**Background**

A maker of 1U rack network switches needs a hot-swap 1000 W AC power supply. Two modules feed each switch, so a technician can replace one while the switch runs, often one-handed in a crowded rack.

**Goals**

- Deliver 1000 W at 12 V from 100 to 240 V mains, plus 12 V standby at 1.5 A.
- Hold the output for 10 ms after mains failure.
- Work with inlet air up to 40 °C, drawn in at the card end and blown out at the front, at most 20 K warmer.
- Swap without tools. Release takes at most 20 N; the front bears a 100 N pull.
- The module must not come out while its cord is plugged in. The cord must be secured against accidental pulls.
- Weigh at most 1.2 kg.
- Factory cost at most US$65, at 100,000 a year.

**Constraints**

- Case section 73.5 × 40 mm, neither more than 0.3 mm over; 254 mm long, 265 mm over the card edge. At most 45 mm may project from the front, cord plug aside.
- Card edge: 2 × 25 contacts at 2.54 mm pitch, 1.57 mm thick, bevelled, central across the width, its nearer face 8 mm from one broad face.
- Beside that broad face the bay has an earthed sheet, 0.3 to 1.0 mm away. Earth must connect before the card does.
- One bay side wall has a latch window 14 mm high, centred 24.5 mm from the same broad face. Its catching edge lies 6.5 mm behind the module's front; engagement is 2 to 3 mm.
- Cord: IEC 60320 C14 inlet, plug bodies 20 to 24 mm thick.
- Creepage: 6.4 mm from mains to output, 2.5 mm from mains to earthed metal.
- A 12 mm test finger must reach nothing live and no moving blade.

---

Positions are in mm: x from the case's card end, y from the outside of the latch wall, z from the outside of the roof. The floor's outer face is at z = 40.2.

**What the brief amounts to**

- 1000 W at 12 V is 83 A.
- I allow 100 W of loss at full load on 100 V mains. That means about 11 A at the inlet.
- At 15 K rise from 40 °C the air needed is 100 / (1.13 × 1005 × 15) = 5.9 l/s, about 12 CFM.
- The mechanical loads are the 100 N pull and the thumb on the release.

**1. A 40 mm fan in a 40 mm case**

Two 0.76 mm sheets leave 38.7 mm inside. A 38 mm fan would fit, but with the same 22 mm hub its blade ring has about 16% less area. I keep the 40 mm frame, 56 long with two counter-rotating rotors, rated 30 CFM free and 900 Pa.

Floor and roof are cut away around it, and a 0.1 mm stainless plate closes each window. Height is 40 + 2 × 0.1 = 40.2 mm. Plates of 0.15 mm would use the whole allowance.

**2. Two L-shaped sheets make the case**

The base is floor and latch wall; the cover is roof, far wall and rear grille. A U-shaped base with a telescoping lid would put three sheets beside the fan: wall, lid and front-panel flange. Their inner face would be at y = 71.2, but the fan reaches 71.9. Moving the fan over would drive the handle's foot into the inlet flange, which is only 0.4 mm away.

The cover slides 4.5 mm on to four hooks on the base and takes three M2.5 countersunk screws.

Base, cover and front panel are galvanised steel strip, 0.76 mm, from progressive dies. The cost target speaks against stainless for these large pieces, and favours collars drawn from the sheet over loose rivets. Sheet of 1.2 mm would add about 0.054 m² × 0.44 mm × 7850 kg/m³ = 0.19 kg, nearly all the mass margin.

**3. Grilles that pass air but no finger**

Vents are hexagons, 4.2 mm across flats at 5 mm pitch. The rear grille has 78, or 1190 mm², 40% of the case section. The fan grille has 41, or 626 mm², 39% of the fan's face.

**4. One leaf is latch, spring and cord interlock**

A pivoted latch needs a pin and a separate spring. A single leaf of 0.76 mm stainless 420, riveted inside the wall, does all three jobs. Two teeth stand 2.4 mm out through slots, with ramps toward the card end and square backs at x = 247.2, 6.8 mm behind the front.

- **Force:** the leaf is 16 mm wide and bends from x = 204; the thumb acts 67 mm away. Flush teeth need about 6 N, plus the preload.
- **Stress:** the front panel's notch stops the leaf at about 8 N. At the nearer rivet hole that gives 8 × 70 / 1.17 mm³ ≈ 480 MPa before preload. Soft 420 would yield, so the leaf is hardened after stamping.
- **Interlock:** the grip must move about 5 mm inward. A 24 mm plug leaves 0.1 mm and a 20 mm plug 2.1 mm, so the cord has to come out first.

**5. The handle uses the fan's screws**

The fan grille fills the only free part of the front, so the handle is held by two of the fan's four screws, on a diagonal. It is moulded in PA6-GF30 with a 6 × 4.4 mm oval bar. With its feet taken as free to turn, 50 N × 21.9 mm / 15.6 mm³ = 70 MPa, against roughly 100 MPa for the conditioned material at room temperature. The exhaust reaches 55 °C: the strength there must be looked up, and the bar thickened if needed.

The pull goes through the screws and fan frame into the front panel. A panel flange beside the fan is screwed to the cover; one M2.5 screw taking everything sees 100 / 3.4 mm² = 29 MPa in shear. A hook-and-loop strap wound on the handle ties the cord.

**6. Earth first**

Four arched fingers of 0.15 mm spring stainless stand 1.5 mm out of the floor at x = 179.5. They enter the bay with 74 mm of travel left; the card meets its socket in the last 11 mm.

**7. The board lies 8 mm inside the floor's outer face**

The socket fixes this height, and four clinched M3 standoffs set it. It leaves 29.9 mm between board and roof. The 32 mm boost choke therefore dips into a notch in the board.

Heat sink and choke are 28 mm high, 1.9 mm from the roof. That is under the 2.5 mm for earthed metal, so polycarbonate film lines the roof and far wall. More film lines the floor and latch wall.

**8. Heat goes to a sink in the airstream**

Bolting the power parts to the case wall would save a piece, but outside that wall is a thin gap of still air. An extruded aluminium sink stands along the flow instead and takes 18 + 11 + 4 + 2 × 3 = 39 W. At an estimated 1.2 K/W it runs 47 K above its air. Film over 63 mm of the fin tips keeps the air between the fins.

**9. Carrying 83 A and riding through a dip**

Each of two tinned copper bars carries 42 A, half of the 83 A that passes its place; the planes beside it carry the other half. Thicker copper throughout would make the whole board pay for a short stretch near the card edge.

The bulk capacitor is 560 µF at 390 V. After 10 ms at 1000 W it is at √(390² − 2 × 10 / 0.00056) = 341 V before losses. The 16:1 resonant stage then needs a gain of about 1.13. A capacitor 20% low ends at 328 V and needs 1.17; the stage's peak gain must be worked out.

**How the pieces are made**

- Steel sheets, fan plates, latch, earthing comb and bus bars: progressive dies. This asks for one thickness per piece, bend reliefs and vents in a regular pattern.
- Handle and latch grip: injection moulded, the grip over the latch.
- Films and thermal pad: steel-rule dies, most with rounded corners.
- Heat sink: extruded, sawn, drilled and tapped.
- Boards: etched and laminated, the card edge gold-plated and bevelled.
- Bought: fan, inlet, light, magnetics, capacitor, semiconductors, standoffs, screws, strap.

**Order of assembly**

1. Weld the earth stud to the base; clinch the standoffs; stake on fan plate, earthing comb and latch.
2. Rivet in the front panel; snap in inlet and light holder; bolt on the earth lead.
3. Stick in the wall and floor films and the board bumpers.
4. Screw the power parts to the sink over the pad and stick on its film and bumpers. Screw the sink to the board; solder in the power parts, control card, magnetics, bulk capacitor and bus bars.
5. Screw the board down, connect the mains leads and fit the light.
6. Lower in the fan; fit its screws and the handle.
7. Stake the roof plate and stick the film in the cover; hook it on, slide it home and fit three screws.
8. Test insulation and earth, then wind on the strap.

**Check against the brief**

- 1000 W at 12 V, mains range, standby: to be tested; output rectifiers, output capacitors and mains fuse aren't in the model yet.
- Hold-up of 10 ms: to be tested; 328 to 341 V calculated.
- Air rise of 20 K: 15 K at 5.9 l/s; flow through the filled case to be tested.
- 40 °C inlet: to be tested. Where the air has already warmed 15 K, the sink reaches about 102 °C.
- Air direction: met, the fan's outlet rotor is at the front.
- Tool-free release under 20 N: about 6 N plus preload, to be tested.
- 100 N pull: handle's bar and cover screw calculated; handle's feet, panel, fan threads and complete path to be tested.
- Cord out first: met for plugs of 20 to 24 mm.
- Cord secured: by the strap, whose hold on the cord is to be tested.
- Mass: about 1.0 of 1.2 kg expected: bought parts 0.42, case sheets 0.32, other drawn pieces about 0.15, and 0.1 allowed for board copper, wires and parts not yet drawn.
- Cost: not costed; quotes are needed before release. Galvanised strip, drawn collars and local bus bars serve it.
- Section: 73.5 × 40.2 mm as drawn; width met, height open until the fan's tolerance is fixed. Length: met, 254 and 265 mm.
- Front projection: met, 38.3 mm over the strap.
- Card edge: met in outline, thickness and position; the 2 × 25 contacts are still to be drawn.
- Latch engagement: met, 2.4 mm, with teeth 12.8 mm wide centred in the 14 mm window.
- Earth before card: met.
- Creepage: to be tested on the finished board. The card header's gap is 6.7 mm between holes, under 6.4 mm once they have pads, so another pin must go.
- Test finger: vents are 4.2 mm and the largest gap beside the card edge is about 7 mm high; to be confirmed with the finger.

**Still open**

- The fan has no play in height and 0.08 mm beside the panel flange. A frame over 40.1 mm breaks the height limit, so the fan's drawing must guarantee that size.
- A 24 mm plug clears the grip by only 0.1 mm. The inlet can shift 0.15 mm in its cut-out, so the grip must be thinned on that side.
- The inlet is rated 10 A at 250 V and 15 A at 125 V. Full load on 100 V mains relies on the second rating. Whether that counts in every 100 V market must be settled with the safety approval body; if not, the buyer must accept a larger inlet than the C14 or less power there.

design.py (build123d, millimetres) builds the pieces and their assembly, and ends with product, the parts list, where each made piece names the folder of its shop programs. Its other words: bodies: what moves as one, the first standing still; joins: how the copies of a body hold; joints: a tree, each at 0 in the pose drawn; stops: copies that meet at the end of a range; cables: drawn only; order: each copy with the way it comes from, and how far; show: about six seconds of the product at work; part_of: the larger machine; in_place: wound, tied or threaded where it sits; limbs: a latch, tab or flap that bends as part of its piece; yearly: how many are made in a year; spec: the ratings, loads, sizes and flows of such a product; tools: tool points with their payload. Part 1 of 2:

FILE: design.py
"""Hot-swap 1000 W AC power supply, lying on its cover: card edge at x = 0, handle at x = L, latch at y = 0."""
import math

from build123d import *


# Case
L, W = 254, 73.5  # CRPS, 265 long over the card edge
T = 0.76  # 22 gauge strip; inside bend radii equal the thickness
FAN, FAN_L, FAN_PITCH, FAN_BORE, FAN_HUB = 40, 56, 32, 37.4, 22  # 40 mm fan, holes 32 apart
FAN_PILOT, FAN_SCREW, FAN_CLEAR = 3.5, 4, 4.3  # the fan's holes, the screws that form their thread there, and their clearance
PLATE_T = 0.1
H = FAN + 2 * PLATE_T  # the fan fills windows in floor and roof, and a plate closes each
M, UNDER, MID = T / 2, H - T, W / 2  # middle of the strip, inner face of the floor, middle of the case
FLOOR_Y = 72.6  # far edge of the floor
RELIEF, CORNER = 0.9, 2.4  # width of bend reliefs; opening where three faces meet
FAN_FRONT, FAN_Y, FAN_Z = L - T, 51.9, H / 2
FAN_REAR = FAN_FRONT - FAN_L
WINDOW_X, WINDOW_Y = 193.8, 31.9
PEGS = [(191, 60), (191, 38.6), (207, 29.9), (227.5, 29.9), (248, 29.9)]
ROOF_PEGS = PEGS[:-1] + [(239, PEGS[-1][1])]
PEG_D, PEG_H, PEG_HOLE, PEG_HEAD, PLATE_GAP = 1.6, 0.4, 1.9, 2.5, (213, 221)  # the peened head; the gap in the plates' side flange
STANDOFFS = [(7, 64), (12.3, 5.2), (186.4, 67), (181, 7)]
STANDOFF_L, STANDOFF_D, STANDOFF_HEX, STANDOFF_HEAD, STANDOFF_GROOVE = 8, 5.4, 6.4, 0.4, 5.1
HOOKS, HOOK_W, HOOK_H, TOE = [70.2, 139.4, 186.4], 4.5, 6, 3  # the cover slides on by HOOK_W
TABS, TAB_Z = [0, HOOKS[0], HOOKS[2]], H - 10  # the hooks that have a tab of the cover behind them, and its root
REAR_LIPS = [(3, 24.4), (37.2, 69.2)]
EAR_X, EAR_Z = 7.4, 26.3  # the cover's corner flange, which lies flush on the base's ear
EAR_SCREW, ROOF_SCREW = (4.6, 18.7), (247.5, 25.5)
WALL_SCREW = (239, 32)  # x and z
CSK_D, CSK_HOLE = 4.5, 3.4  # undercut countersunk head, M2.5
RIVET_D, RIVET_H, RIVET_HOLE, RIVET_HEAD = 3, 1, 3.85, 4.35  # collars drawn from the base and rolled over
PANEL_RIVETS, PANEL_HOLE = [(248.5, 32.2), (242.5, 3.8)], 3.95
VENT, VENT_PITCH = 4.2, 5  # hexagons across flats
GRILLE_Z, GRILLE_MID = 29.7, 15.6  # edge and middle of the rear grille

# Grounding spring
SPRING_T, FINGER_W, FINGER_RISE = 0.15, 4.6, 1.5
FINGERS, FINGER_X, FINGER_WINDOW = [MID + y for y in (-13.1, -4.75, 4.75, 13.1)], 179.5, (11.2, 5.4)
SPRING_RIVETS = [(167.3, MID + y) for y in (-7.75, 7.75)]

# Latch
LATCH_Z, LATCH_W, BLADE_W, TEETH_W = 15.7, 16, 11, 12.8
LATCH_RIVETS = [(189, LATCH_Z), (201, LATCH_Z)]
LATCH_ROOT, LATCH_SWING, LATCH_R = 204, 4.7, 1.5 * T  # where the leaf starts to bend; degrees to its stop; inside bend radius
TOOTH_X, TOOTH_END, TOOTH_H = 238.3, 247.2, 2.4
CRANK_X, GRIP_X, GRIP_Y = 260.9, 263.2, 4.6  # GRIP_Y: middle of the blade
GRIP_L, GRIP_H, GRIP_OUT, GRIP_IN = 15, 15, 2.4, 1.6
BLADE_IN, KEY_X, KEY_D = 13, 7, 2.5  # the blade's length in the grip, and the hole that the plastic flows through

# Front
INLET_Y, INLET_Z, INLET_CUT = 18.3, 22.3, (27.5, 20)  # IEC 60320 C14
LIGHT_Y, LIGHT_Z, LIGHT_HOLE = 8.5, 4.2, 4.2
EARTH, EARTH_Z = (223.5, 13), UNDER - 1  # the stud on the floor, and the top of its flange, on which the panel's tongue lies
HANDLE_SPAN, HANDLE_LEAN, HANDLE_OUT, HANDLE_R, HANDLE_TURN, HANDLE_OVAL, FOOT_T = 41.6, 2.4, 29.5, 12, 30, (6, 4.4), 4.2
FAN_HOLES = [(FAN_Y + a * FAN_PITCH / 2, FAN_Z + b * FAN_PITCH / 2) for a, b in ((1, 1), (-1, -1), (1, -1), (-1, 1))]

# Main board; its card edge is the CRPS one, 2 x 25 contacts
PCB_T, CONTACT_PITCH, TONGUE_L, TONGUE_W, BEVEL = 1.57, 2.54, 11, 67, 1.1
PCB_Z = H - STANDOFF_L
PARTS_Z = PCB_Z - PCB_T
CHOKE_X, CHOKE_D, CHOKE_T, TOP = 135.5, 32, 18, 28  # the boost choke as wound, which dips into a notch; the height of choke and sink
NOTCH = [(CHOKE_X + dx, y) for dx, y in ((11.5, 71.4), (11.5, 52.5), (-11.5, 52.5), (-11.5, 71.4))]
PCB_OUTLINE = [(-TONGUE_L, MID - TONGUE_W / 2), (8, MID - TONGUE_W / 2), (8, 1.9), (185, 1.9), (190, 6.5), (214, 6.5), (214, 31.5),
               (191, 31.5), (191, 71.4), *NOTCH, (8, 71.4), (8, MID + TONGUE_W / 2), (-TONGUE_L, MID + TONGUE_W / 2)]
LINER_T, LINER_STEP, LINER_Z = 0.4, 155, 35.9  # where the liner steps off the floor, and its middle over the grounding fingers
BUMPER_D, BOARD_BUMPERS, ROOF_BUMPERS = 10, [(68, 46), (116, 46)], [(86, 45), (CHOKE_X, 45)]
SINK_X, SINK_Y, SINK_L, SINK_WEB, SINK_W, FIN_T, FIN_PITCH, PAD_T = 79, 38, 106, 4, 14, 1, 4, 0.5
SINK_R, SINK_FOOT, SINK_SCREWS, DUCT = 0.4, (2.5, 10), [(107, 45), (172, 45)], (19, 82)  # the foot from the sink's face, the film from its end
TO247_T, TO247_HOLE, BRIDGE_T, BRIDGE_HOLE = 5, 21.5, 4.6, 17.5  # thickness; height of the screw over the board
BAR_T, BAR_H, BAR_LEG, BAR_PITCH, BARS = 1.52, 14, 7, 19, [(30.5, 47), (18.5, 68.3)]
BAR_SHOULDER, BAR_LIFT = 0.75, 1.5  # the bar stands on its own pads and clears the copper between them
CARD_X, CARD_Y, CARD_L, CARD_H, CARD_T, CARD_PINS = 117, 4.8, 60, 25, 1.2, 3.5  # control card; CARD_Y: its back
HEADER = [(n - 8.5) * 2.54 for n in range(18) if n not in (2, 3)]  # two pins are left out, for creepage
LEADS = {  # diameter and places of each wound or power part's leads
    "transformer": (2.2, [(-15.25, y + dy) for y in (-12, 0, 12) for dy in (-3.4, 0, 3.4)] + [(15.25, -6.7), (15.25, -15)]),
    "standby": (0.7, [(-7.5, 4), (-7.5, -4), (7.5, 5.5), (7.5, 1), (7.5, -3.5), (7.5, -6.2)]),
    "filter": (1.2, [(4, 5.5), (-4, 5.5), (4, -5.5), (-4, -5.5)]),
    "boost": (1.2, [(14.5, 2), (-14.5, 2)]),
    "resonant": (1.2, [(-6, 5), (-6, -5)]),
    "bulk": (1.2, [(-32.5, -5), (-32.5, 5)]),
    "bridge": (1.1, [(x, 0) for x in (12.5, 2.5, -5, -12.5)]),
    "to247": (1.3, [(x, 0) for x in (5.45, 0, -5.45)]),
    "header": (0.7, [(x, 0) for x in HEADER]),
}
SEMI_Y = SINK_Y - PAD_T - 2.4
PARTS = {  # kind and place on the main board
    "T1": ("transformer", 61.75, 46.3), "T2": ("standby", 59, 10), "L1": ("filter", 184, 21), "L2": ("filter", 153.5, 19.5),
    "L3": ("boost", CHOKE_X, 62), "L4": ("resonant", 108.5, 61.8), "C1": ("bulk", 116, 17.7), "D1": ("bridge", 167, SEMI_Y),
    "Q1": ("to247", 141, SEMI_Y), "D2": ("to247", 123, SEMI_Y), "Q2": ("to247", 105, SEMI_Y), "Q3": ("to247", 87, SEMI_Y),
    "J4": ("header", CARD_X, CARD_Y + 2),
}
SINK_HOLES = [(PARTS[r][1] - SINK_X, BRIDGE_HOLE if r == "D1" else TO247_HOLE) for r in ("D1", "Q1", "D2", "Q2", "Q3")]
LINE_PAD, NEUTRAL_PAD, FAN_PLUG, LIGHT_PLUG = (210.5, 19), (210.5, 27), (51, 20.5), (45.4, 23.5)

UP, DOWN = (Align.CENTER, Align.CENTER, Align.MIN), (Align.CENTER, Align.CENTER, Align.MAX)
CUT = Mode.SUBTRACT


def bent(axis, line, start, end, t=T, r=None):
    """Strip bent to a middle line, from start to end along an axis."""
    plane = {"x": Plane.YZ.offset(start), "y": Plane.XZ.offset(-end), "z": Plane.XY.offset(start)}[axis]
    with BuildPart() as strip:
        with BuildSketch(plane):
            with BuildLine():
                corners = [Vector(p) for p in line]
                last = corners[0]
                for a, b, c in zip(corners, corners[1:], corners[2:]):
                    arrive, leave = (b - a).normalized(), (c - b).normalized()
                    setback = ((r or t) + t / 2) * math.tan(math.radians(arrive.get_angle(leave)) / 2)
                    Line(last, b - arrive * setback)
                    last = b + leave * setback
                    TangentArc(b - arrive * setback, last, tangent=arrive)
                Line(last, corners[-1])
            trace(line_width=t)
        extrude(amount=end - start, dir=plane.z_dir)
    return strip.part


def block(x0, x1, y0, y1, z0, z1, mode=Mode.ADD):
    with Locations((x0, y0, z0)):
        Box(x1 - x0, y1 - y0, z1 - z0, align=Align.MIN, mode=mode)


def collar(at, way, d, height, head=0):
    """A collar drawn from the face at a point; head: how much of its height is rolled over."""
    with Locations(Plane(at, z_dir=way)):
        Cylinder((d + T) / 2, height - head, align=UP)
        if head:
            with Locations((0, 0, height - head)):
                Cylinder(RIVET_HEAD / 2, head * ((d + T) ** 2 - d ** 2) / (RIVET_HEAD ** 2 - d ** 2), align=UP)
        Cylinder(d / 2, 2 * height + 2 * T, mode=CUT)


def pegs(places, z, way, peened):
    """Pegs half sheared from the face at z, which hold a fan plate."""
    with Locations(*[Plane((x, y, z), z_dir=(0, 0, way)) for x, y in places]):
        Cylinder(PEG_D / 2, PLATE_T if peened else PEG_H, align=UP)
        with Locations((0, 0, -T)):
            Cylinder(PEG_D / 2, PEG_H, align=UP, mode=CUT)
        if peened:
            with Locations((0, 0, PLATE_T)):
                Cylinder(PEG_HEAD / 2, (PEG_H - PLATE_T) * (PEG_D / PEG_HEAD) ** 2, align=UP)


def honeycomb(inside, across=0, up=0):
    """Middles of the vents, about a grille's middle; across and up shift them, in pitches and rows."""
    grid = [((i + j % 2 / 2 + across) * VENT_PITCH, (j + up) * VENT_PITCH * math.sqrt(3) / 2) for j in range(-4, 5) for i in range(-7, 8)]
    return [p for p in grid if inside(*p)]


def leads(kind, top):
    d, places = LEADS[kind]
    with Locations(*[(x, y, -PCB_T - 1.2) for x, y in places]):
        Cylinder(d / 2, PCB_T + 1.2 + top, align=UP)


# Each rivet: its place on the base's inner face, its way, and the thickness that it grips
RIVETS = [((x, y, UNDER), (0, 0, -1), SPRING_T) for x, y in SPRING_RIVETS] + [((x, T, z), (0, 1, 0), T) for x, z in LATCH_RIVETS + PANEL_RIVETS]
# Each case screw: its place on the cover's outer face, and the way that it comes from
CASE_SCREWS = [((EAR_SCREW[0], 0, EAR_SCREW[1]), (0, -1, 0)), ((*ROOF_SCREW, 0), (0, 0, -1)), ((WALL_SCREW[0], W, WALL_SCREW[1]), (0, 1, 0))]


def make_base(riveted=True):
    with BuildPart() as base:
        add(bent("x", [(M, 0), (M, H - M), (FLOOR_Y, H - M)], 0, L))
        block(WINDOW_X, L, WINDOW_Y, W, 0, H, CUT)
        block(L - 2.1, L - 1.3, 3, 5.6, UNDER, H, CUT)
        block(L - 3.8, L, 0, T, 0, 5.8, CUT)
        # hooks along the far edge
        for x in [0] + HOOKS:
            block(x - RELIEF, x + HOOK_W + RELIEF, W - 2.2, W, UNDER, H, CUT)
            add(bent("x", [(W - 3, H - M), (W - M, H - M), (W - M, H - HOOK_H)], x, x + HOOK_W))
        for x in HOOKS:
            block(x - TOE, x, W - T, W, H - HOOK_H, H - HOOK_H / 2)
        for x in HOOKS[:2]:
            block(x - 7.5, x - 2, W - 2.2, W, UNDER, H, CUT)
        # lips that close the gap over the card edge
        block(0, T, REAR_LIPS[0][1], REAR_LIPS[1][0], UNDER, H, CUT)
        for y0, y1 in REAR_LIPS:
            block(0, 2, y0 - RELIEF, y1 + RELIEF, UNDER, H, CUT)
            add(bent("y", [(3, H - M), (M, H - M), (M, H - HOOK_H)], y0, y1))
        # joggled ear for the cover's screw
        block(0, EAR_X + 3, 0, T, 0, EAR_Z + RELIEF, CUT)
        add(bent("z", [(EAR_X + 4, M), (EAR_X + 2.1, M), (EAR_X + 0.4, M + T), (1.8, M + T)], 1.8, EAR_Z))
        collar((EAR_SCREW[0], 2 * T, EAR_SCREW[1]), (0, 1, 0), 2.5, 0.8)
        block(3.7, 6.7, 0, T, 28.4, 29.6, CUT)
        # slots for the latch's teeth, and windows for the grounding fingers
        with BuildSketch(Plane.XZ):
            with Locations(*[(243.4, LATCH_Z + side * (TEETH_W / 2 - 0.7)) for side in (-1, 1)]):
                RectangleRounded(12.2, 2.2, 0.4)
        extrude(amount=-T, mode=CUT)
        with Locations(*[(FINGER_X, y, H - M) for y in FINGERS]):
            Box(*FINGER_WINDOW, T, mode=CUT)
        for at, way, grip in RIVETS:
            collar(at, way, RIVET_D, RIVET_H, RIVET_H - grip if riveted else 0)
        pegs(PEGS, UNDER, -1, riveted)
        if riveted:  # the standoffs' heads sink in, and the strip flows into their grooves and swells round them
            with Locations(*[(x, y, UNDER) for x, y in STANDOFFS]):
                Cylinder(3.5, 0.27, align=DOWN)
                Cylinder(STANDOFF_D / 2, T, align=DOWN, mode=CUT)
            with BuildSketch(Plane.XY.offset(H)):
                with Locations(*STANDOFFS):
                    RegularPolygon(STANDOFF_HEX / 2, 6, major_radius=False)
            extrude(amount=-STANDOFF_HEAD, mode=CUT)
        with Locations(*[(x, y, H) for x, y in STANDOFFS]):
            Hole((STANDOFF_GROOVE if riveted else STANDOFF_D) / 2, T)
    return base.part


def make_cover(riveted=True):
    with BuildPart() as cover:
        add(bent("x", [(T + 0.1, M), (W - M, M), (W - M, H)], 0, L))
        block(WINDOW_X, L, WINDOW_Y, W, 0, 2 * T + 0.4, CUT)  # fan window
        block(WINDOW_X + RELIEF, L, W - T, W, 0, H)
        pegs(ROOF_PEGS, T, 1, riveted)
        # slots for the base's hooks
        block(0, 2 * HOOK_W + 0.3, W - T, W, H - HOOK_H - 0.2, H, CUT)
        for x in HOOKS:
            block(x - 0.2, x + 2 * HOOK_W + 0.3, W - T, W, H - HOOK_H - 0.2, H, CUT)
            block(x - TOE - 0.3, x, W - T, W, H - HOOK_H - 0.2, H - HOOK_H / 2 + 0.3, CUT)
        # joggled tabs behind the hooks, which keep the wall from springing out
        for x in TABS:
            block(x - 0.2, x + HOOK_W + RELIEF, W - T, W, TAB_Z, H - HOOK_H, CUT)
            add(bent("x", [(W - M, TAB_Z - 1), (W - M, TAB_Z + 1.5), (FLOOR_Y - M, TAB_Z + 3.3), (FLOOR_Y - M, H - 2)], x - 0.2 + RELIEF, x + HOOK_W))
        # lip inside the base's wall
        block(15 - RELIEF, 229 + RELIEF, 0, 3, 0, T, CUT)
        add(bent("x", [(4, M), (T + M, M), (T + M, 5)], 15, 229))
        # rear grille, and its corner flange
        block(0, CORNER, 0, W, 0, CORNER, CUT)
        block(CORNER, EAR_X, 0, 1, 0, T)
        add(bent("y", [(3, M), (M, M), (M, GRILLE_Z)], CORNER, W - CORNER))
        add(bent("z", [(M, FLOOR_Y), (M, M), (EAR_X, M)], CORNER, EAR_Z - 0.2))
        chamfer(cover.edges().filter_by(Axis.Y).filter_by_position(Axis.X, EAR_X - 0.1, EAR_X + 0.1).filter_by_position(Axis.Y, 0, T).sort_by(Axis.Z)[-1], 2)
        with BuildSketch(Plane((0, MID, GRILLE_MID), (0, 1, 0), (1, 0, 0))):
            with Locations(*honeycomb(lambda y, z: abs(y) < 32 and abs(z) < 11, 0.25, 0.5)):
                RegularPolygon(VENT / 2, 6, major_radius=False, rotation=30)
        extrude(amount=T, mode=CUT)
        with Locations(*[Plane(at, z_dir=way) for at, way in CASE_SCREWS]):
            CounterSinkHole(CSK_HOLE / 2, CSK_D / 2, T, 90)
        with Locations(Plane((EAR_SCREW[0], 0, 4.7), z_dir=(0, -1, 0))):
            Hole(1.2, T)
    return cover.part


def make_front_panel():
    stop, edge = 2 * T + (L - T - LATCH_ROOT) * math.tan(math.radians(LATCH_SWING)), WINDOW_Y + 0.3 - RELIEF
    with BuildPart() as panel:
        block(L - T, L, CORNER, MID, T, UNDER)
        block(L - T, L, WINDOW_Y + 0.3, W - 3 * T, 0, H)
        # flange between fan and far wall, which takes the handle's pull
        add(bent("z", [(L - M, W - 5), (L - M, W - T - M), (WALL_SCREW[0] - 5, W - T - M)], 1.5, H - 1.5))
        collar((WALL_SCREW[0], W - 2 * T, WALL_SCREW[1]), (0, -1, 0), 2.5, 0.8)
        # flanges: under the floor with a joggled tongue for the earth stud, on the roof, and two on the latch wall
        block(L - T, L, 5 - RELIEF, edge + RELIEF, UNDER - 2, UNDER, CUT)
        add(bent("y", [(L - M, UNDER - 3), (L - M, UNDER - M), (L - 3.4, UNDER - M)], 5, edge))
        add(bent("y", [(L - 3, UNDER - M), (L - 18, UNDER - M), (L - 20.5, EARTH_Z - M), (EARTH[0] - 7.5, EARTH_Z - M)], 5, 26))
        block(L - T, L, 13 - RELIEF, edge + RELIEF, T, T + 2, CUT)
        add(bent("y", [(L - M, T + 3), (L - M, T + M), (ROOF_SCREW[0] - 5, T + M)], 13, edge))
        for (x, z), z0, z1 in zip(PANEL_RIVETS, (24, T + 0.1), (UNDER - CORNER, 8.4)):
            add(bent("z", [(L - M, 4), (L - M, T + M), (x - 4.5, T + M)], z0, z1))
            with Locations(Plane((x, 2 * T, z), z_dir=(0, 1, 0))):
                Hole(PANEL_HOLE / 2, T)
        block(L - 2, L, 0, stop, LATCH_Z - BLADE_W / 2 - 0.5, LATCH_Z + BLADE_W / 2 + 0.5, CUT)  # its edge stops the latch
        collar((*ROOF_SCREW, 2 * T), (0, 0, 1), 2.5, 0.8)
        with BuildSketch(Plane.XY.offset(EARTH_Z)):  # the panel moves sideways on to its rivets
            SlotCenterPoint((EARTH[0], EARTH[1] - 0.6), EARTH, 4.3)
        extrude(amount=-T, mode=CUT)
        with BuildSketch(Plane.YZ.offset(L)):
            with Locations((INLET_Y, INLET_Z)):
                RectangleRounded(*INLET_CUT[::-1], 1)
            with Locations((LIGHT_Y, LIGHT_Z)):
                Circle(LIGHT_HOLE / 2)
            with Locations(*FAN_HOLES):
                Circle(FAN_CLEAR / 2)
            with Locations(*[(FAN_Y + y, FAN_Z + z) for y, z in honeycomb(lambda y, z: math.hypot(y, z) < 17.4 and abs(y) < 16 and abs(z) < 17)]):
                RegularPolygon(VENT / 2, 6, major_radius=False, rotation=30)
        extrude(amount=-T, mode=CUT)
    return panel.part


def make_fan_plate(places=PEGS):
    top, low = H - PLATE_T / 2, UNDER - PLATE_T / 2
    x, y, end, far, last = WINDOW_X + 0.9, WINDOW_Y + 0.9, FAN_FRONT - 0.3, FAN_Y + FAN / 2, places[-1][0] + 2.2
    with BuildPart() as plate:
        block(x + 0.7, end, y + 0.7, far, H - PLATE_T, H)
        # joggled flanges that lie under the floor
        add(bent("y", [(x + 1, top), (x, top), (x - 0.55, low), (x - 6, low)], y + 0.7, 63, PLATE_T, 0.2))
        block(x, x + 1, 63.5, far, H - PLATE_T, H)
        for x0, x1 in ((x + 0.7, PLATE_GAP[0]), (PLATE_GAP[1], last)):
            add(bent("x", [(y + 1, top), (y, top), (y - 0.55, low), (y - 5.2, low)], x0, x1, PLATE_T, 0.2))
        for x0, x1 in ((PLATE_GAP[0] + 0.5, PLATE_GAP[1] - 0.5), (last + 0.5, end)):
            block(x0, x1, y - 0.3, y + 1, H - PLATE_T, H)
        with Locations(*[(px, py, UNDER) for px, py in places]):
            Hole(PEG_HOLE / 2, PLATE_T)
    return plate.part


def make_roof_plate():
    return mirror(make_fan_plate(ROOF_PEGS), Plane.XY.offset(H / 2))


def make_grounding_spring():
    z, reach, x = UNDER - SPRING_T / 2, FINGER_WINDOW[0] / 2 - 0.1, SPRING_RIVETS[0][0]
    arch = [(x, z), (FINGER_X - reach, z), (FINGER_X, H + FINGER_RISE), (FINGER_X + reach, z), (FINGER_X + reach + 1.5, z)]
    with BuildPart() as spring:
        block(x - 4.5, x + 4.5, FINGERS[0] - FINGER_W / 2, FINGERS[-1] + FINGER_W / 2, UNDER - SPRING_T, UNDER)
        for y in FINGERS:
            add(bent("y", arch, y - FINGER_W / 2, y + FINGER_W / 2, SPRING_T, 1))
        with Locations(*[(*p, UNDER) for p in SPRING_RIVETS]):
            Hole(RIVET_HOLE / 2, SPRING_T)
    return spring.part

def make_latch():
    y, start, tip = T + M, LATCH_RIVETS[0][0] - 5, GRIP_X + BLADE_IN
    line = [(start, y), (LATCH_ROOT, y), (LATCH_ROOT + 12, y + 0.6), (LATCH_ROOT + 24, y), (CRANK_X - 0.3, y), (CRANK_X + 0.3, GRIP_Y), (tip, GRIP_Y)]
    with BuildPart() as latch:
        add(bent("z", line, LATCH_Z - BLADE_W / 2, LATCH_Z + BLADE_W / 2, r=LATCH_R))
        add(bent("z", line[:4] + [(LATCH_ROOT + 27, y)], LATCH_Z - LATCH_W / 2, LATCH_Z + LATCH_W / 2, r=LATCH_R))  # bowed, so that it presses on the wall
        # two teeth, turned out through the wall: ramps to the rear, square backs
        edge = TEETH_W / 2 - M
        block(TOOTH_X - 1, TOOTH_END + 1, T, 2 * T, LATCH_Z + edge - 1.7, LATCH_Z + BLADE_W, CUT)
        block(TOOTH_X - 1, TOOTH_END + 1, T, 2 * T, LATCH_Z - BLADE_W, LATCH_Z - edge + 1.7, CUT)
        add(bent("x", [(-TOOTH_H, LATCH_Z - edge), (y, LATCH_Z - edge), (y, LATCH_Z + edge), (-TOOTH_H, LATCH_Z + edge)], TOOTH_X, TOOTH_END, r=LATCH_R))
        with BuildSketch():
            Polygon((TOOTH_X, 0), (TOOTH_X, -TOOTH_H), (TOOTH_END - 1.4, -TOOTH_H), align=None)
        extrude(amount=H, both=True, mode=CUT)
        with Locations(Plane((GRIP_X + KEY_X, GRIP_Y + M, LATCH_Z), z_dir=(0, 1, 0))):
            Hole(KEY_D / 2, T)
        with Locations(*[Plane((x, 2 * T, z), z_dir=(0, 1, 0)) for x, z in LATCH_RIVETS]):
            Hole(RIVET_HOLE / 2, T)
    return latch.part


def make_latch_grip():
    with BuildPart() as grip:
        with BuildSketch(Plane.XZ.offset(-GRIP_IN)) as face:
            Rectangle(GRIP_L, GRIP_H, align=(Align.MIN, Align.CENTER))
            fillet(face.vertices().group_by(Axis.X)[-1], 2.5)
        extrude(amount=GRIP_IN + GRIP_OUT)
        fillet([e for e in grip.edges() if abs(e.center().Y) > 1 and e.center().X > 1], 1)
        with Locations(*[Location((x, 0.1 - GRIP_OUT, 0)) for x in (8.8, 10.5, 12.2)]):
            Cylinder(0.45, GRIP_H - 5)  # thumb ribs
        # moulded round the blade and through its hole
        block(0, BLADE_IN, -M, M, -BLADE_W / 2, BLADE_W / 2, CUT)
        with Locations(Location((KEY_X, 0, 0), (90, 0, 0))):
            Cylinder(KEY_D / 2, T)
    return grip.part


def make_handle():
    half = HANDLE_SPAN / 2
    screw = Vector(FAN_PITCH / 2, FAN_PITCH / 2).rotate(Axis.Z, -HANDLE_TURN)
    with BuildPart() as handle:
        with BuildLine(Plane.XZ):
            FilletPolyline((half, FOOT_T), (half - HANDLE_LEAN, HANDLE_OUT), (HANDLE_LEAN - half, HANDLE_OUT), (-half, FOOT_T), radius=HANDLE_R)
        with BuildSketch(Plane.XY.offset(FOOT_T)):
            with Locations((half, 0)):
                Ellipse(HANDLE_OVAL[0] / 2, HANDLE_OVAL[1] / 2)
        sweep()
        with BuildSketch(Plane.XY.offset(FOOT_T)):
            for side in (1, -1):
                SlotCenterPoint((side * (half + screw.X) / 2, side * screw.Y / 2), (side * half, 0), 6.4)
            with Locations(screw, -screw):
                Circle(4)
        extrude(amount=-FOOT_T, taper=1)
        with Locations(*[screw * side + Vector(0, 0, FOOT_T) for side in (1, -1)]):
            Hole(FAN_CLEAR / 2, FOOT_T)
    return handle.part


def make_liner():
    z = UNDER - LINER_T / 2
    step = [(18, z), (LINER_STEP, z), (LINER_STEP + 4, LINER_Z), (193, LINER_Z)]  # it leaves the grounding fingers room to dive
    with BuildPart() as liner:
        add(bent("y", step, 2 * T + 0.1, W - 1.7, LINER_T, 0.6))
        block(192, 215, 4, WINDOW_Y - 0.4, LINER_Z - LINER_T / 2, LINER_Z + LINER_T / 2)
        with Locations(*[(x, y, LINER_Z) for x, y in STANDOFFS[2:]]):
            Hole(STANDOFF_D / 2 + 0.1, LINER_T)
    return liner.part


def make_wall_liner():
    with BuildPart() as liner:
        with BuildSketch(Plane.XZ.offset(-T)) as outline:
            Polygon((40, 5.2), (177, 5.2), (177, UNDER - T), (40, UNDER - T), align=None)
            fillet(outline.vertices(), 2)
        extrude(amount=-LINER_T)
    return liner.part


def make_cover_liner():
    z, far = T + LINER_T / 2, W - T - LINER_T / 2
    with BuildPart() as liner:
        with BuildSketch(Plane.XY.offset(T)) as outline:
            Polygon((40, 3), (236, 3), (236, 27), (188, 27), (188, W - 3), (40, W - 3), align=None)
            fillet(outline.vertices(), 2)
        extrude(amount=LINER_T)
        add(bent("x", [(MID, z), (far, z), (far, H - HOOK_H - 0.7)], TABS[1] + 7, TABS[2] - 2, LINER_T, 0.6))
    return liner.part


def make_sink_liner():
    """Film on the tips of the fins: it parts them from the chokes and keeps the air between them."""
    with BuildPart() as liner:
        with BuildSketch(Plane.XZ.offset(SINK_W)):
            with Locations((sum(DUCT) / 2, TOP / 2 + 0.5)):
                RectangleRounded(DUCT[1] - DUCT[0], TOP - 1, 1)
        extrude(amount=LINER_T)
    return liner.part


def make_main_board():
    """Parts side up; y runs against the case's, as the board hangs from the floor."""
    with BuildPart() as board:
        with BuildSketch() as outline:
            Polygon(*[(x, -y) for x, y in PCB_OUTLINE[::-1]], align=None)
            fillet(outline.vertices(), 0.5)
            with Locations(*[(x, -y) for x, y in STANDOFFS + SINK_SCREWS]):
                Circle(1.6, mode=CUT)
            with Locations(*[(x, -y) for x, y in (LINE_PAD, NEUTRAL_PAD)]):
                Circle(1.75 / 2, mode=CUT)
            for kind, x, y in PARTS.values():
                with Locations(*[(x + dx, dy - y) for dx, dy in LEADS[kind][1]]):
                    Circle(LEADS[kind][0] / 2 + 0.12, mode=CUT)
            with Locations(*[(x + side * BAR_PITCH / 2, -y) for x, y in BARS for side in (-1, 1)]):
                SlotOverall(BAR_LEG + 1.2, BAR_T + 0.25, mode=CUT)
        extrude(amount=PCB_T)
        with BuildSketch(Plane.XZ):  # the card edge's bevels
            for z, way in ((0, 1), (PCB_T, -1)):
                Polygon((-TONGUE_L, z), (BEVEL - TONGUE_L, z), (-TONGUE_L, z + way * BEVEL * math.tan(math.radians(30))), align=None)
        extrude(amount=W, dir=(0, -1, 0), mode=CUT)
    return board.part


def make_control_card():
    with BuildPart() as card:
        with BuildSketch():
            with Locations((0, CARD_H / 2)):
                RectangleRounded(CARD_L, CARD_H, 1)
            with Locations(*[(-x, CARD_PINS) for x in HEADER]):
                Circle(LEADS["header"][0] / 2 + 0.12, mode=CUT)
        extrude(amount=CARD_T)
    return card.part


def sink_section():
    """Corners of the heat sink's profile: a web and seven fins on a narrow foot, which keeps clear of the mains pads."""
    low = FIN_PITCH - FIN_T
    corners = [(0, low), (-SINK_FOOT[0], low), (-SINK_FOOT[0], 0), (-SINK_FOOT[1], 0), (-SINK_FOOT[1], low), (-SINK_W, low), (-SINK_W, FIN_PITCH)]
    for top in range(2 * FIN_PITCH, TOP + 1, FIN_PITCH):
        corners += [(-SINK_WEB, top - FIN_PITCH), (-SINK_WEB, top - FIN_T), (-SINK_W, top - FIN_T), (-SINK_W, top)]
    return (corners + [(0, TOP)])[::-1]


def make_heat_sink():
    with BuildPart() as sink:
        with BuildSketch(Plane.YZ) as section:
            Polygon(*sink_section(), align=None)
            fillet(section.vertices(), SINK_R)
        extrude(amount=SINK_L)
        with Locations(*[Plane((x, 0, z), z_dir=(0, 1, 0)) for x, z in SINK_HOLES]):
            Hole(1.5, SINK_WEB)
        with Locations(*[Plane((x - SINK_X, SINK_Y - y, 0), z_dir=(0, 0, -1)) for x, y in SINK_SCREWS]):
            Hole(1.5, FIN_PITCH)
    return sink.part


def make_thermal_pad():
    with BuildPart() as pad:
        with BuildSketch(Plane.XZ):
            with Locations((SINK_L / 2, 15)):
                RectangleRounded(SINK_L, 26, 1)
            with Locations(*SINK_HOLES):
                Circle(1.6, mode=CUT)
        extrude(amount=-PAD_T)
    return pad.part


def make_bus_bar():
    with BuildPart() as bar:
        with BuildSketch(Plane.XZ) as outline:
            with Locations((0, BAR_H / 2)):
                Rectangle(BAR_PITCH + BAR_LEG, BAR_H)
            fillet(outline.vertices().group_by(Axis.Y)[-1], 1.5)
            with Locations((-BAR_PITCH / 2, 0), (BAR_PITCH / 2, 0)):
                Rectangle(BAR_LEG, 2 * (PCB_T + 1.2))
            RectangleRounded(BAR_PITCH - BAR_LEG - 2 * BAR_SHOULDER, 2 * BAR_LIFT, 0.8, mode=CUT)
        extrude(amount=BAR_T / 2, both=True)
    return bar.part


# Bought parts

def make_fan_frame():
    with BuildPart() as frame:
        with BuildSketch():
            RectangleRounded(FAN, FAN, 3)
            Circle(FAN_BORE / 2, mode=CUT)
            with GridLocations(FAN_PITCH, FAN_PITCH, 2, 2):
                Circle(FAN_PILOT / 2, mode=CUT)
        extrude(amount=FAN_L)
        chamfer(frame.faces().sort_by(Axis.Z)[0].outer_wire().edges(), 0.6)
        with BuildSketch(Plane.XY.offset(10), Plane.XY.offset(FAN_L / 2 + 5)):  # waists between its three flanges
            Rectangle(FAN, FAN)
            Circle(FAN / 2 - 0.1, mode=CUT)
        extrude(amount=FAN_L / 2 - 15, mode=CUT)
        with Locations((0, 0, FAN_L / 2)):
            Cylinder(FAN_HUB / 2, 10)  # both motors stand on this hub
            Box(FAN - 1, 1.2, 6)
            Box(1.2, FAN - 1, 6)
    return frame.part


def make_fan_rotor(blades, hand):
    tall, tip = FAN_L / 2 - 7, FAN_BORE / 2 - 0.5
    with BuildPart() as blade:
        for r, lean in ((FAN_HUB / 2 - 3, 62), (tip + 1, 46)):
            with BuildSketch(Plane((r, 0, 0), (0, hand * math.cos(math.radians(lean)), math.sin(math.radians(lean))), (1, 0, 0))):
                Rectangle((tall - 8) / math.sin(math.radians(lean)), 0.9)
        loft()
        Cylinder(tip, tall, mode=Mode.INTERSECT)
    with BuildPart() as rotor:
        Cylinder(FAN_HUB / 2, tall)
        fillet(rotor.edges().filter_by(GeomType.CIRCLE), 1)
        with PolarLocations(0, blades):
            add(blade.part)
        with Locations((0, 0, hand * tall / 2)):
            Cylinder(1.5, 1)  # shaft
    return rotor.part


def make_inlet():
    """IEC 60320 C14: recess 24.25 x 16.3, pins 2 x 4 and 14 apart, earth 4 off and 3 longer."""
    with BuildPart() as inlet:
        with BuildSketch():
            RectangleRounded(31, 24, 1)
        extrude(amount=3)
        with BuildSketch():
            RectangleRounded(INLET_CUT[0] - 0.3, INLET_CUT[1] - 0.3, 1.5)
        extrude(amount=-16)
        with BuildSketch(Plane.XY.offset(3)):
            Polygon((-12.2, -8.2), (12.2, -8.2), (12.2, 3.3), (7.3, 8.2), (-7.3, 8.2), (-12.2, 3.3), align=None)
        extrude(amount=-17, mode=CUT)
        for x, y, length in ((-7, -2, 12.5), (7, -2, 12.5), (0, 2, 15.5)):
            block(x - 1, x + 1, y - 2, y + 2, -14, length - 14)
            block(x - 0.4, x + 0.4, y - 2.4, y + 2.4, -24, -16)
        with BuildSketch(Plane.XZ):  # snaps behind the panel
            for side in (-1, 1):
                x = side * INLET_CUT[0] / 2
                Polygon((x - side * 0.5, -T - 0.05), (x + side * 0.7, -T - 0.05), (x - side * 0.5, -7), align=None)
        extrude(amount=4, both=True, dir=(0, 1, 0))
    return inlet.part


def make_cord_strap():
    with BuildPart() as strap:
        for d, start in ((17.5, -1.5), (15.5, -3.2), (13, -4.7)):
            with BuildSketch(Plane.YZ.offset(start)):
                Circle(d / 2)
                Ellipse(HANDLE_OVAL[1] / 2, HANDLE_OVAL[0] / 2, mode=CUT)
            extrude(amount=10)
    return strap.part


def make_standoff():
    with BuildPart() as standoff:
        with BuildSketch():
            RegularPolygon(STANDOFF_HEX / 2, 6, major_radius=False)
        extrude(amount=STANDOFF_HEAD)
        Cylinder(STANDOFF_GROOVE / 2, T, align=UP)
        with Locations((0, 0, T)):
            Cylinder(STANDOFF_D / 2, STANDOFF_L - T, align=UP)
        Cylinder(1.5, STANDOFF_L, align=UP, mode=CUT)
    return standoff.part


def cross_recess(z, size, depth):
    with Locations((0, 0, z)):
        Box(size, 0.7, 2 * depth, mode=CUT)
        Box(0.7, size, 2 * depth, mode=CUT)


def make_pan_screw(length, d=3, head=5.6, height=2.4):  # ISO 7045 M3, if no other size is given
    with BuildPart() as screw:
        Cylinder(head / 2, height, align=UP)
        fillet(screw.edges().sort_by(Axis.Z)[-1], 1.3)
        Cylinder(d / 2, length, align=DOWN)
        cross_recess(height, d, 1.5)
    return screw.part


def make_case_screw():
    with BuildPart() as screw:
        depth = (CSK_D - CSK_HOLE) / 2
        with Locations((0, 0, -depth)):
            Cone(CSK_HOLE / 2, CSK_D / 2, depth, align=UP)
        with Locations((0, 0, -4)):
            Cylinder(1.25, 4, align=UP)
        cross_recess(0, 2.2, 1)
    return screw.part


def make_earth_stud():
    with BuildPart() as stud:
        Cylinder(2.75, UNDER - EARTH_Z, align=DOWN)
        Cylinder(2, 8, align=UP)
    return stud.part


def make_earth_nut():
    with BuildPart() as nut:
        with BuildSketch():
            RegularPolygon(3.5, 6, major_radius=False)
            Circle(2, mode=CUT)
        extrude(amount=3.2)
    return nut.part


def make_toothed_washer():
    with BuildPart() as washer:
        with BuildSketch():
            Circle(4)
            Circle(2.15, mode=CUT)
            with PolarLocations(4, 8):
                Circle(0.8, mode=CUT)
        extrude(amount=0.5)
    return washer.part


def make_earth_lug():
    with BuildPart() as lug:
        with BuildSketch():
            Circle(4)
            with Locations((5, 0)):
                Rectangle(5, 2.8)
            Circle(2.15, mode=CUT)
        extrude(amount=0.8)
        with BuildSketch(Plane.YZ.offset(7)):
            with Locations((0, 1.65)):
                Circle(1.65)
                Circle(0.9, mode=CUT)
        extrude(amount=5)
    return lug.part


def make_status_light():
    with BuildPart() as light:
        Cylinder(1.5, 5.16, align=UP)
        fillet(light.edges().sort_by(Axis.Z)[-1], 1.4)
        Cylinder(1.9, 1, align=UP)
        block(-1.5, -1, -0.25, 0.25, -4, 0)
        block(1, 1.5, -0.25, 0.25, -4, 0)
    return light.part


def make_light_holder():
    r = LIGHT_HOLE / 2 - 0.05
    with BuildPart() as holder:
        with BuildSketch(Plane.XZ):  # its bezel stands round the light's dome, its barb behind the panel
            Polygon((1.48, -3), (r - 0.1, -3), (r + 0.4, -T - 0.05), (r, -T - 0.05), (r, 0), (r + 0.45, 0), (r + 0.2, 1.3), (1.48, 1.3), align=None)
        revolve()
    return holder.part


def make_bumper(height):
    with BuildPart() as bumper:
        Cylinder(BUMPER_D / 2, height, align=UP)
    return bumper.part


def make_cored(kind, base, depth, width, height, turn=0):
    """A taped ferrite core round its winding, on its bobbin's base and pins."""
    with BuildPart() as part:
        Box(*base, 2, align=UP)
        with Locations(Location((0, 0, 2 + height / 2), (0, 0, turn))):
            Box(depth, width, height)
            Box(depth, width * 0.86, height * 0.65, mode=CUT)
            Cylinder(width * 0.42, height * 0.65)
        leads(kind, 1)
    return part.part


def make_toroid(kind, d, thick, top, base, turn=0):
    """A wound ring that stands in a base."""
    with BuildPart() as choke:
        with Locations(Location((0, 0, top - d / 2), (90, turn, 0))):
            Cylinder(d / 2, thick)
            Cylinder(d / 7, thick, mode=CUT)
        fillet(choke.edges().filter_by(GeomType.CIRCLE), d / 7)
        with Locations(Rot(Z=turn)):
            Box(base, thick, 1.5, align=UP)
        leads(kind, 1)
    return choke.part


def make_bulk_capacitor():
    d, places = LEADS["bulk"]
    with BuildPart() as capacitor:
        with Locations(Location((0, 0, 12.5), (0, 90, 0))):
            Cylinder(12.5, 60)
        fillet(capacitor.edges().filter_by(GeomType.CIRCLE), 1.5)
        for x, y in places:
            block(x - 0.8, -29, y - 0.8, y + 0.8, 11.7, 13.3)
        leads("bulk", 12)
    return capacitor.part


def make_power_part(kind, width, thick, hole, below, above):
    """A moulded package that stands on its leads, its back to the heat sink."""
    low, high = hole - below, hole + above
    with BuildPart() as part:
        block(-width / 2, width / 2, -2.4, thick - 2.4, low, high)
        leads(kind, low + 1)
        with Locations(Plane((0, 0, hole), z_dir=(0, 1, 0))):
            Cylinder(1.7, 10, mode=CUT)
    return part.part


def make_header():
    d = LEADS["header"][0]
    with BuildPart() as header:
        Box(HEADER[-1] - HEADER[0] + 2.54, 2.5, 2.5, align=UP)
        leads("header", CARD_PINS + 0.5)
        with Locations(*[Plane((x, -0.5, CARD_PINS), z_dir=(0, 1, 0)) for x in HEADER]):
            Cylinder(d / 2 - 0.03, 2.5 + CARD_T + 0.6, align=UP)
    return header.part


BOARD = Location((0, 0, PCB_Z), (180, 0, 0))
FRONT = Location(Plane.YZ.offset(L))
FAN_PLACE = Location(Plane((FAN_FRONT, FAN_Y, FAN_Z), (0, 1, 0), (-1, 0, 0)))
HANDLE_PLACE = FRONT * Location((FAN_Y, FAN_Z, 0), (0, 0, HANDLE_TURN))
EARTH_PLACE = Location((*EARTH, EARTH_Z), (180, 0, -90))


def on_board(x, y):
    return BOARD * Pos(x, -y, PCB_T)


def place(ref):
    return on_board(*PARTS[ref][1:])


if __name__ == "__main__":
    screw_6, screw_10, case_screw = make_pan_screw(6), make_pan_screw(10), make_case_screw()
    standoff, bus_bar, sink_place = make_standoff(), make_bus_bar(), on_board(SINK_X, SINK_Y)
    to247 = make_power_part("to247", 15.9, TO247_T, TO247_HOLE, 14.8, 6.2)
    filter_choke = make_toroid("filter", 20, 10.5, 21, 14, 90)
    assembly = Compound(children=[
        Location() * make_base(),  # Base-1
        Location() * make_cover(),  # Cover-1
        Location() * make_front_panel(),  # Front panel-1
        Location() * make_fan_plate(),  # Fan plate-1
        Location() * make_roof_plate(),  # Roof plate-1
        Location() * make_grounding_spring(),  # Grounding spring-1
        Location() * make_latch(),  # Latch-1
        Pos(GRIP_X, GRIP_Y, LATCH_Z) * make_latch_grip(),  # Latch grip-1
        HANDLE_PLACE * make_handle(),  # Handle-1
        HANDLE_PLACE * Pos(0, 0, HANDLE_OUT) * make_cord_strap(),  # Cord strap-1
        *[Location((x, y, H), (180, 0, 0)) * standoff for x, y in STANDOFFS],  # Standoff
        Location() * make_liner(),  # Liner-1
        Location() * make_wall_liner(),  # Wall liner-1
        Location() * make_cover_liner(),  # Cover liner-1
        *[Location((x, y, UNDER - LINER_T), (180, 0, 0)) * make_bumper(7) for x, y in BOARD_BUMPERS],  # Board bumper
        *[on_board(x, y) * Pos(0, 0, TOP) * make_bumper(1.5) for x, y in ROOF_BUMPERS],  # Roof bumper
        BOARD * make_main_board(),  # Main board-1
        *[on_board(x, y) * screw_6 for x, y in STANDOFFS],  # Board screw
        Location(Plane((CARD_X, CARD_Y, PARTS_Z), (-1, 0, 0), (0, -1, 0))) * make_control_card(),  # Control card-1
        place("J4") * make_header(),  # Card header-1
        sink_place * make_heat_sink(),  # Heat sink-1
        sink_place * make_thermal_pad(),  # Thermal pad-1
        sink_place * make_sink_liner(),  # Sink liner-1
        *[Pos(x, y, PCB_Z) * screw_6 for x, y in SINK_SCREWS],  # Sink screw
        *[sink_place * Location((x, PAD_T + (TO247_T if n else BRIDGE_T), z), (-90, 0, 0)) * screw_10 for n, (x, z) in enumerate(SINK_HOLES)],  # Clamp screw
        place("D1") * make_power_part("bridge", 30, BRIDGE_T, BRIDGE_HOLE, 11, 9),  # Bridge rectifier-1
        place("Q1") * to247,  # Boost transistor-1
        place("D2") * to247,  # Boost diode-1
        *[place(ref) * to247 for ref in ("Q2", "Q3")],  # Bridge transistor
        *[place(ref) * filter_choke for ref in ("L1", "L2")],  # Filter choke
        place("L3") * make_toroid("boost", CHOKE_D, CHOKE_T, TOP, CHOKE_D),  # Boost choke-1
        place("L4") * make_cored("resonant", (20.5, 17.5), 14, 20.5, 20.2, 90),  # Resonant choke-1
        place("C1") * make_bulk_capacitor(),  # Bulk capacitor-1
        place("T1") * make_cored("transformer", (34, 34), 22, 32, 25.3),  # Transformer-1
        place("T2") * make_cored("standby", (19, 15), 11, 15, 16),  # Standby transformer-1
        *[on_board(x, y) * bus_bar for x, y in BARS],  # Bus bar
        FAN_PLACE * make_fan_frame(),  # Fan frame-1
        FAN_PLACE * Pos(0, 0, FAN_L / 4 - 2) * make_fan_rotor(5, 1),  # Fan outlet rotor-1
        FAN_PLACE * Pos(0, 0, FAN_L * 3 / 4 + 2) * make_fan_rotor(7, -1),  # Fan inlet rotor-1
        *[FRONT * Pos(y, z, FOOT_T) * make_pan_screw(16, FAN_SCREW, 7, 2.6) for y, z in FAN_HOLES[:2]],  # Handle screw
        *[FRONT * Pos(y, z, 0) * make_pan_screw(12, FAN_SCREW, 7, 2.6) for y, z in FAN_HOLES[2:]],  # Fan screw
        FRONT * Location((INLET_Y, INLET_Z, 0), (0, 0, 90)) * make_inlet(),  # Inlet-1
        FRONT * Pos(LIGHT_Y, LIGHT_Z, 0) * make_light_holder(),  # Light holder-1
        FRONT * Pos(LIGHT_Y, LIGHT_Z, -4) * make_status_light(),  # Status light-1

        EARTH_PLACE * make_earth_stud(),  # Earth stud-1
        EARTH_PLACE * Pos(0, 0, T) * make_toothed_washer(),  # Toothed washer-1
        EARTH_PLACE * Pos(0, 0, T + 0.5) * make_earth_lug(),  # Earth lug-1
        EARTH_PLACE * Pos(0, 0, T + 1.3) * make_earth_nut(),  # Earth nut-1
        *[Location(Plane(at, z_dir=way)) * case_screw for at, way in CASE_SCREWS],  # Case screw
    ])


def made(name, material, finish, **more):
    return {name: {"folder": name.lower().replace(" ", "_"), "material": material, "finish": finish, **more}}


def bought(name, what, material, finish, grams, **more):
    return {name: {"bought": what, "material": material, "finish": finish, "grams": grams, **more}}


def thread(male, d, pitch, start, end):
    return {"male": male, "d": d, "pitch": pitch, "from": start, "to": end}


def forming_screw(name, length):
    what = f"thread-forming screw for plastics {FAN_SCREW} x {length}, pan head, cross recess"
    return bought(name, what, "zinc steel", "zinc steel", 0.6 + 0.07 * length, threads=[thread(True, FAN_SCREW, -1.8, [0, 0, 0], [0, 0, -length])])


def copies(name, count):
    return [f"{name}-{n + 1}" for n in range(count)]


def put(names, *path):
    return {"put": [names] if isinstance(names, str) else names, "path": list(path)}


def cable(d, finish, *points):
    """Each point is a place and the way that the cable runs there."""
    return {"d": d, "finish": finish, "through": [["case", at, way] for at, way in points]}


STEEL, SHIM, FAN_NAME = "galvanised steel DX51D", "stainless steel 430", "counter-rotating fan 40 x 40 x 56, 12 V 15 W 30 CFM 900 Pa"
BELOW, ABOVE, AHEAD, BACK, RISE = [0, 0, -50], [0, 0, 50], [50, 0, 0], [-1, 0, 0], [0, 0, 1]
SEMIS = ["Bridge rectifier-1", "Boost transistor-1", "Boost diode-1", *copies("Bridge transistor", 2)]
SOLDERED = [*copies("Filter choke", 2), "Boost choke-1", "Resonant choke-1", "Bulk capacitor-1", "Transformer-1", "Standby transformer-1", *copies("Bus bar", 2)]
TERMINALS_X, FAN_PARTS = L - 23.5, ["Fan frame-1", "Fan outlet rotor-1", "Fan inlet rotor-1"]

product = {
    "name": "Hot-swap 1000 W AC power supply",
    "yearly": 100000,
    "part_of": "network switch",
    "pieces": {
        **made("Base", STEEL, "zinc steel", set=True, threads=[thread(False, 2.5, 0.45, [EAR_SCREW[0], T, EAR_SCREW[1]], [EAR_SCREW[0], 2 * T + 0.8, EAR_SCREW[1]])]),
        **made("Cover", STEEL, "zinc steel", set=True),
        **made("Front panel", STEEL, "zinc steel"),
        **made("Fan plate", SHIM, "stainless steel"),
        **made("Roof plate", SHIM, "stainless steel"),
        **made("Grounding spring", "stainless spring steel 301", "stainless steel", flexible=True),
        **made("Latch", "stainless steel 420", "stainless steel"),
        **made("Latch grip", "PC-ABS V0", "#858585 plastic"),
        **made("Handle", "PA6-GF30 V0", "#b5100c plastic"),
        **made("Liner", "PC V0", "black plastic"),
        **made("Wall liner", "PC V0", "black plastic"),
        **made("Cover liner", "PC V0", "black plastic"),
        **made("Sink liner", "PC V0", "black plastic"),
        **made("Main board", "FR4", "#c9a637 plastic"),  # the laminate, which lies bare round the gold fingers
        **made("Control card", "FR4", "green"),
        **made("Heat sink", "aluminium 6063-T6", "aluminium"),
        **made("Thermal pad", "silicone", "grey rubber"),  # filled with ceramic, 3 W/mK
        **made("Bus bar", "copper", "tin"),
        **bought("Cord strap", "hook-and-loop cable strap 10 x 200", "fabric", "#641c2c fabric", 1.5),
        **bought("Standoff", "self-clinching standoff M3 x 8 for thin sheet, through thread", "zinc steel", "zinc steel", 1, threads=[thread(False, 3, 0.5, [0, 0, STANDOFF_L], [0, 0, 0])]),
        **bought("Case screw", "undercut countersunk screw M2.5 x 4, cross recess, earthing serrations under the head", "zinc steel", "zinc steel", 0.2, threads=[thread(True, 2.5, 0.45, [0, 0, -0.6], [0, 0, -4])]),
        **{name: {"bought": f"ISO7045 M3x{n}"} for name, n in (("Board screw", 6), ("Sink screw", 6), ("Clamp screw", 10))},  # with a locking patch
        **forming_screw("Fan screw", 12),
        **forming_screw("Handle screw", 16),
        **bought("Earth stud", "weld stud ISO 13918 PT M4 x 8", "mild steel S235", "copper", 0.8, threads=[thread(True, 4, 0.7, [0, 0, 0.6], [0, 0, 8])]),
        "Earth nut": {"bought": "ISO4032 M4"},
        "Status light": {"bought": "LED 3", "finish": "green plastic"},
        **bought("Light holder", "snap-in panel holder for a 3 mm lamp, 0.8 mm panel", "PA6 V0", "black plastic", 0.1),
        **bought("Board bumper", "self-adhesive bumper 10 x 7", "rubber", "black rubber", 0.6),
        **bought("Roof bumper", "self-adhesive bumper 10 x 1.5, 125 C", "rubber EPDM", "black rubber", 0.1),
        **bought("Toothed washer", "toothed lock washer DIN 6797 A 4.3", "zinc steel", "zinc steel", 0.1),
        **bought("Earth lug", "crimp ring terminal M4, 0.5-1.5 mm2, bare", "copper, tinned", "tin", 0.7),
        **bought("Inlet", "IEC appliance inlet C14, 10 A 250 V (15 A 125 V), snap-in, 0.8 mm panel", "PA6 V0", "black plastic", 11),
        **bought("Fan frame", FAN_NAME, "PBT-GF30 V0", "black plastic", 55),
        **bought("Fan outlet rotor", FAN_NAME, "PBT-GF30 V0", "dark grey plastic", 16),
        **bought("Fan inlet rotor", FAN_NAME, "PBT-GF30 V0", "dark grey plastic", 16),
        **bought("Card header", "right-angle pin header 1 x 18, 2.54 pitch", "PBT-GF30 V0", "black plastic", 1),
        # losses at full load on 100 V mains
        **bought("Bridge rectifier", "bridge rectifier GBJ, 600 V 25 A, 18 W loss", "epoxy", "black plastic", 7),
        **bought("Boost transistor", "MOSFET TO-247, 600 V 45 mOhm, 11 W loss", "epoxy", "black plastic", 6),
        **bought("Boost diode", "SiC diode TO-247, 650 V 2 x 6 A, 4 W loss", "epoxy", "black plastic", 6),
        **bought("Bridge transistor", "MOSFET TO-247, 600 V 90 mOhm, 3 W loss", "epoxy", "black plastic", 6),
        **bought("Filter choke", "common-mode choke 2 x 2 mH 12 A, ring 20", "ferrite and copper", "copper", 16),
        **bought("Boost choke", "boost choke 330 uH 12 A, powder ring 27, 32 x 18 as wound and taped", "iron powder and copper", "copper", 65),
        **bought("Resonant choke", "resonant choke 18 uH 7 A, PQ20/20, core taped", "ferrite and copper", "dark grey plastic", 22),
        **bought("Bulk capacitor", "electrolytic capacitor 560 uF 450 V 105 C, 25 x 60", "aluminium", "#1c2a52 plastic", 48),
        **bought("Transformer", "resonant transformer 16:1:1, 120 kHz, PQ32/25 gapped to 90 uH, core taped, reinforced insulation, 6 W loss", "ferrite and copper", "#d8b81e plastic", 85),
        **bought("Standby transformer", "flyback transformer, EE19, core taped, reinforced insulation, 0.6 W loss", "ferrite and copper", "#d8b81e plastic", 14),
    },
    "bodies": {"case": ["Base-1"], "outlet rotor": ["Fan outlet rotor-1"], "inlet rotor": ["Fan inlet rotor-1"]},
    "joins": [
        *[["Base-1", name, "stake"] for name in (*copies("Standoff", 4), "Fan plate-1", "Grounding spring-1", "Latch-1", "Front panel-1")],  # the standoffs are clinched
        ["Cover-1", "Roof plate-1", "stake"], ["Latch grip-1", "Latch-1", "overmould"],
        ["Inlet-1", "Front panel-1", "snap"], ["Light holder-1", "Front panel-1", "snap"], ["Status light-1", "Light holder-1", "press"],
        ["Earth stud-1", "Base-1", "weld"],  # by capacitor discharge, which leaves the outside unmarked
        ["Cord strap-1", "Handle-1", "tie"],  # it holds by its hooks and loops
        ["Liner-1", "Base-1", "glue"], ["Wall liner-1", "Base-1", "glue"], ["Cover liner-1", "Cover-1", "glue"], ["Sink liner-1", "Heat sink-1", "glue"],  # self-adhesive film
        *[[name, on, "glue"] for kind, on in (("Board bumper", "Liner-1"), ("Roof bumper", "Heat sink-1")) for name in copies(kind, 2)],
        *[[name, "Main board-1", "solder"] for name in SEMIS + SOLDERED + ["Card header-1"]],  # chokes and bulk capacitor are also bedded in silicone
        ["Card header-1", "Control card-1", "solder"],
    ],
    "joints": [{"name": f"{name} fan", "type": "hinge", "on": "case", "moves": f"{name} rotor", "at": [FAN_FRONT, FAN_Y, FAN_Z], "axis": [1, 0, 0]} for name in ("inlet", "outlet")],
    # the leaf bends in a curve
    "limbs": [{"name": "latch", "of": "Latch-1", "box": [[LATCH_ROOT, -5, 0], [L + 30, 10, 30]], "at": [LATCH_ROOT, T + M, LATCH_Z], "axis": [0, 0, 1], "range": [0, LATCH_SWING], "with": ["Latch grip-1"]}],
    "stops": [{"joint": "latch", "at": 0, "between": ["latch", "Base-1"]}, {"joint": "latch", "at": LATCH_SWING, "between": ["latch", "Front panel-1"]}],
    # the inlet's leads end in sleeved receptacles; fan and light plug in, and their leads are cut to length, sleeved for mains and taped to the bulk capacitor
    "cables": [
        cable(2.6, "brown plastic", ([TERMINALS_X, INLET_Y + 2, INLET_Z - 7], BACK), ([214, LINE_PAD[1], 18], [-1, 0, 0.6]), ([*LINE_PAD, PARTS_Z], RISE)),
        cable(2.6, "blue plastic", ([TERMINALS_X, INLET_Y + 2, INLET_Z + 7], BACK), ([217, 25, 22], [-1, 0.4, -0.3]), ([*NEUTRAL_PAD, PARTS_Z], RISE)),
        cable(2.6, "#8fb31d plastic", ([TERMINALS_X, INLET_Y - 2, INLET_Z], BACK), ([223.5, 26.5, 27], [0, 1, 0.8]), ([EARTH[0], EARTH[1] + 11.5, EARTH_Z - T - 2.15], [0, -1, 0])),
        cable(2.4, "black plastic", ([FAN_REAR + 8, FAN_Y - FAN / 2, 7.5], [-0.5, -1, 0]), ([185, 25, 5.5], BACK), ([66, 25, 5.5], BACK), ([FAN_PLUG[0], FAN_PLUG[1] + 3, PARTS_Z - 6], RISE)),
        *[cable(1, f"{colour} plastic", ([L - 8, LIGHT_Y + 1.25 * side, LIGHT_Z], BACK), ([200, 21 + side, 4.5], BACK), ([62, 21 + side, 4.5], BACK),
                ([LIGHT_PLUG[0], LIGHT_PLUG[1] + 1 + side, PARTS_Z - 6], RISE)) for colour, side in (("black", -1), ("red", 1))],
    ],
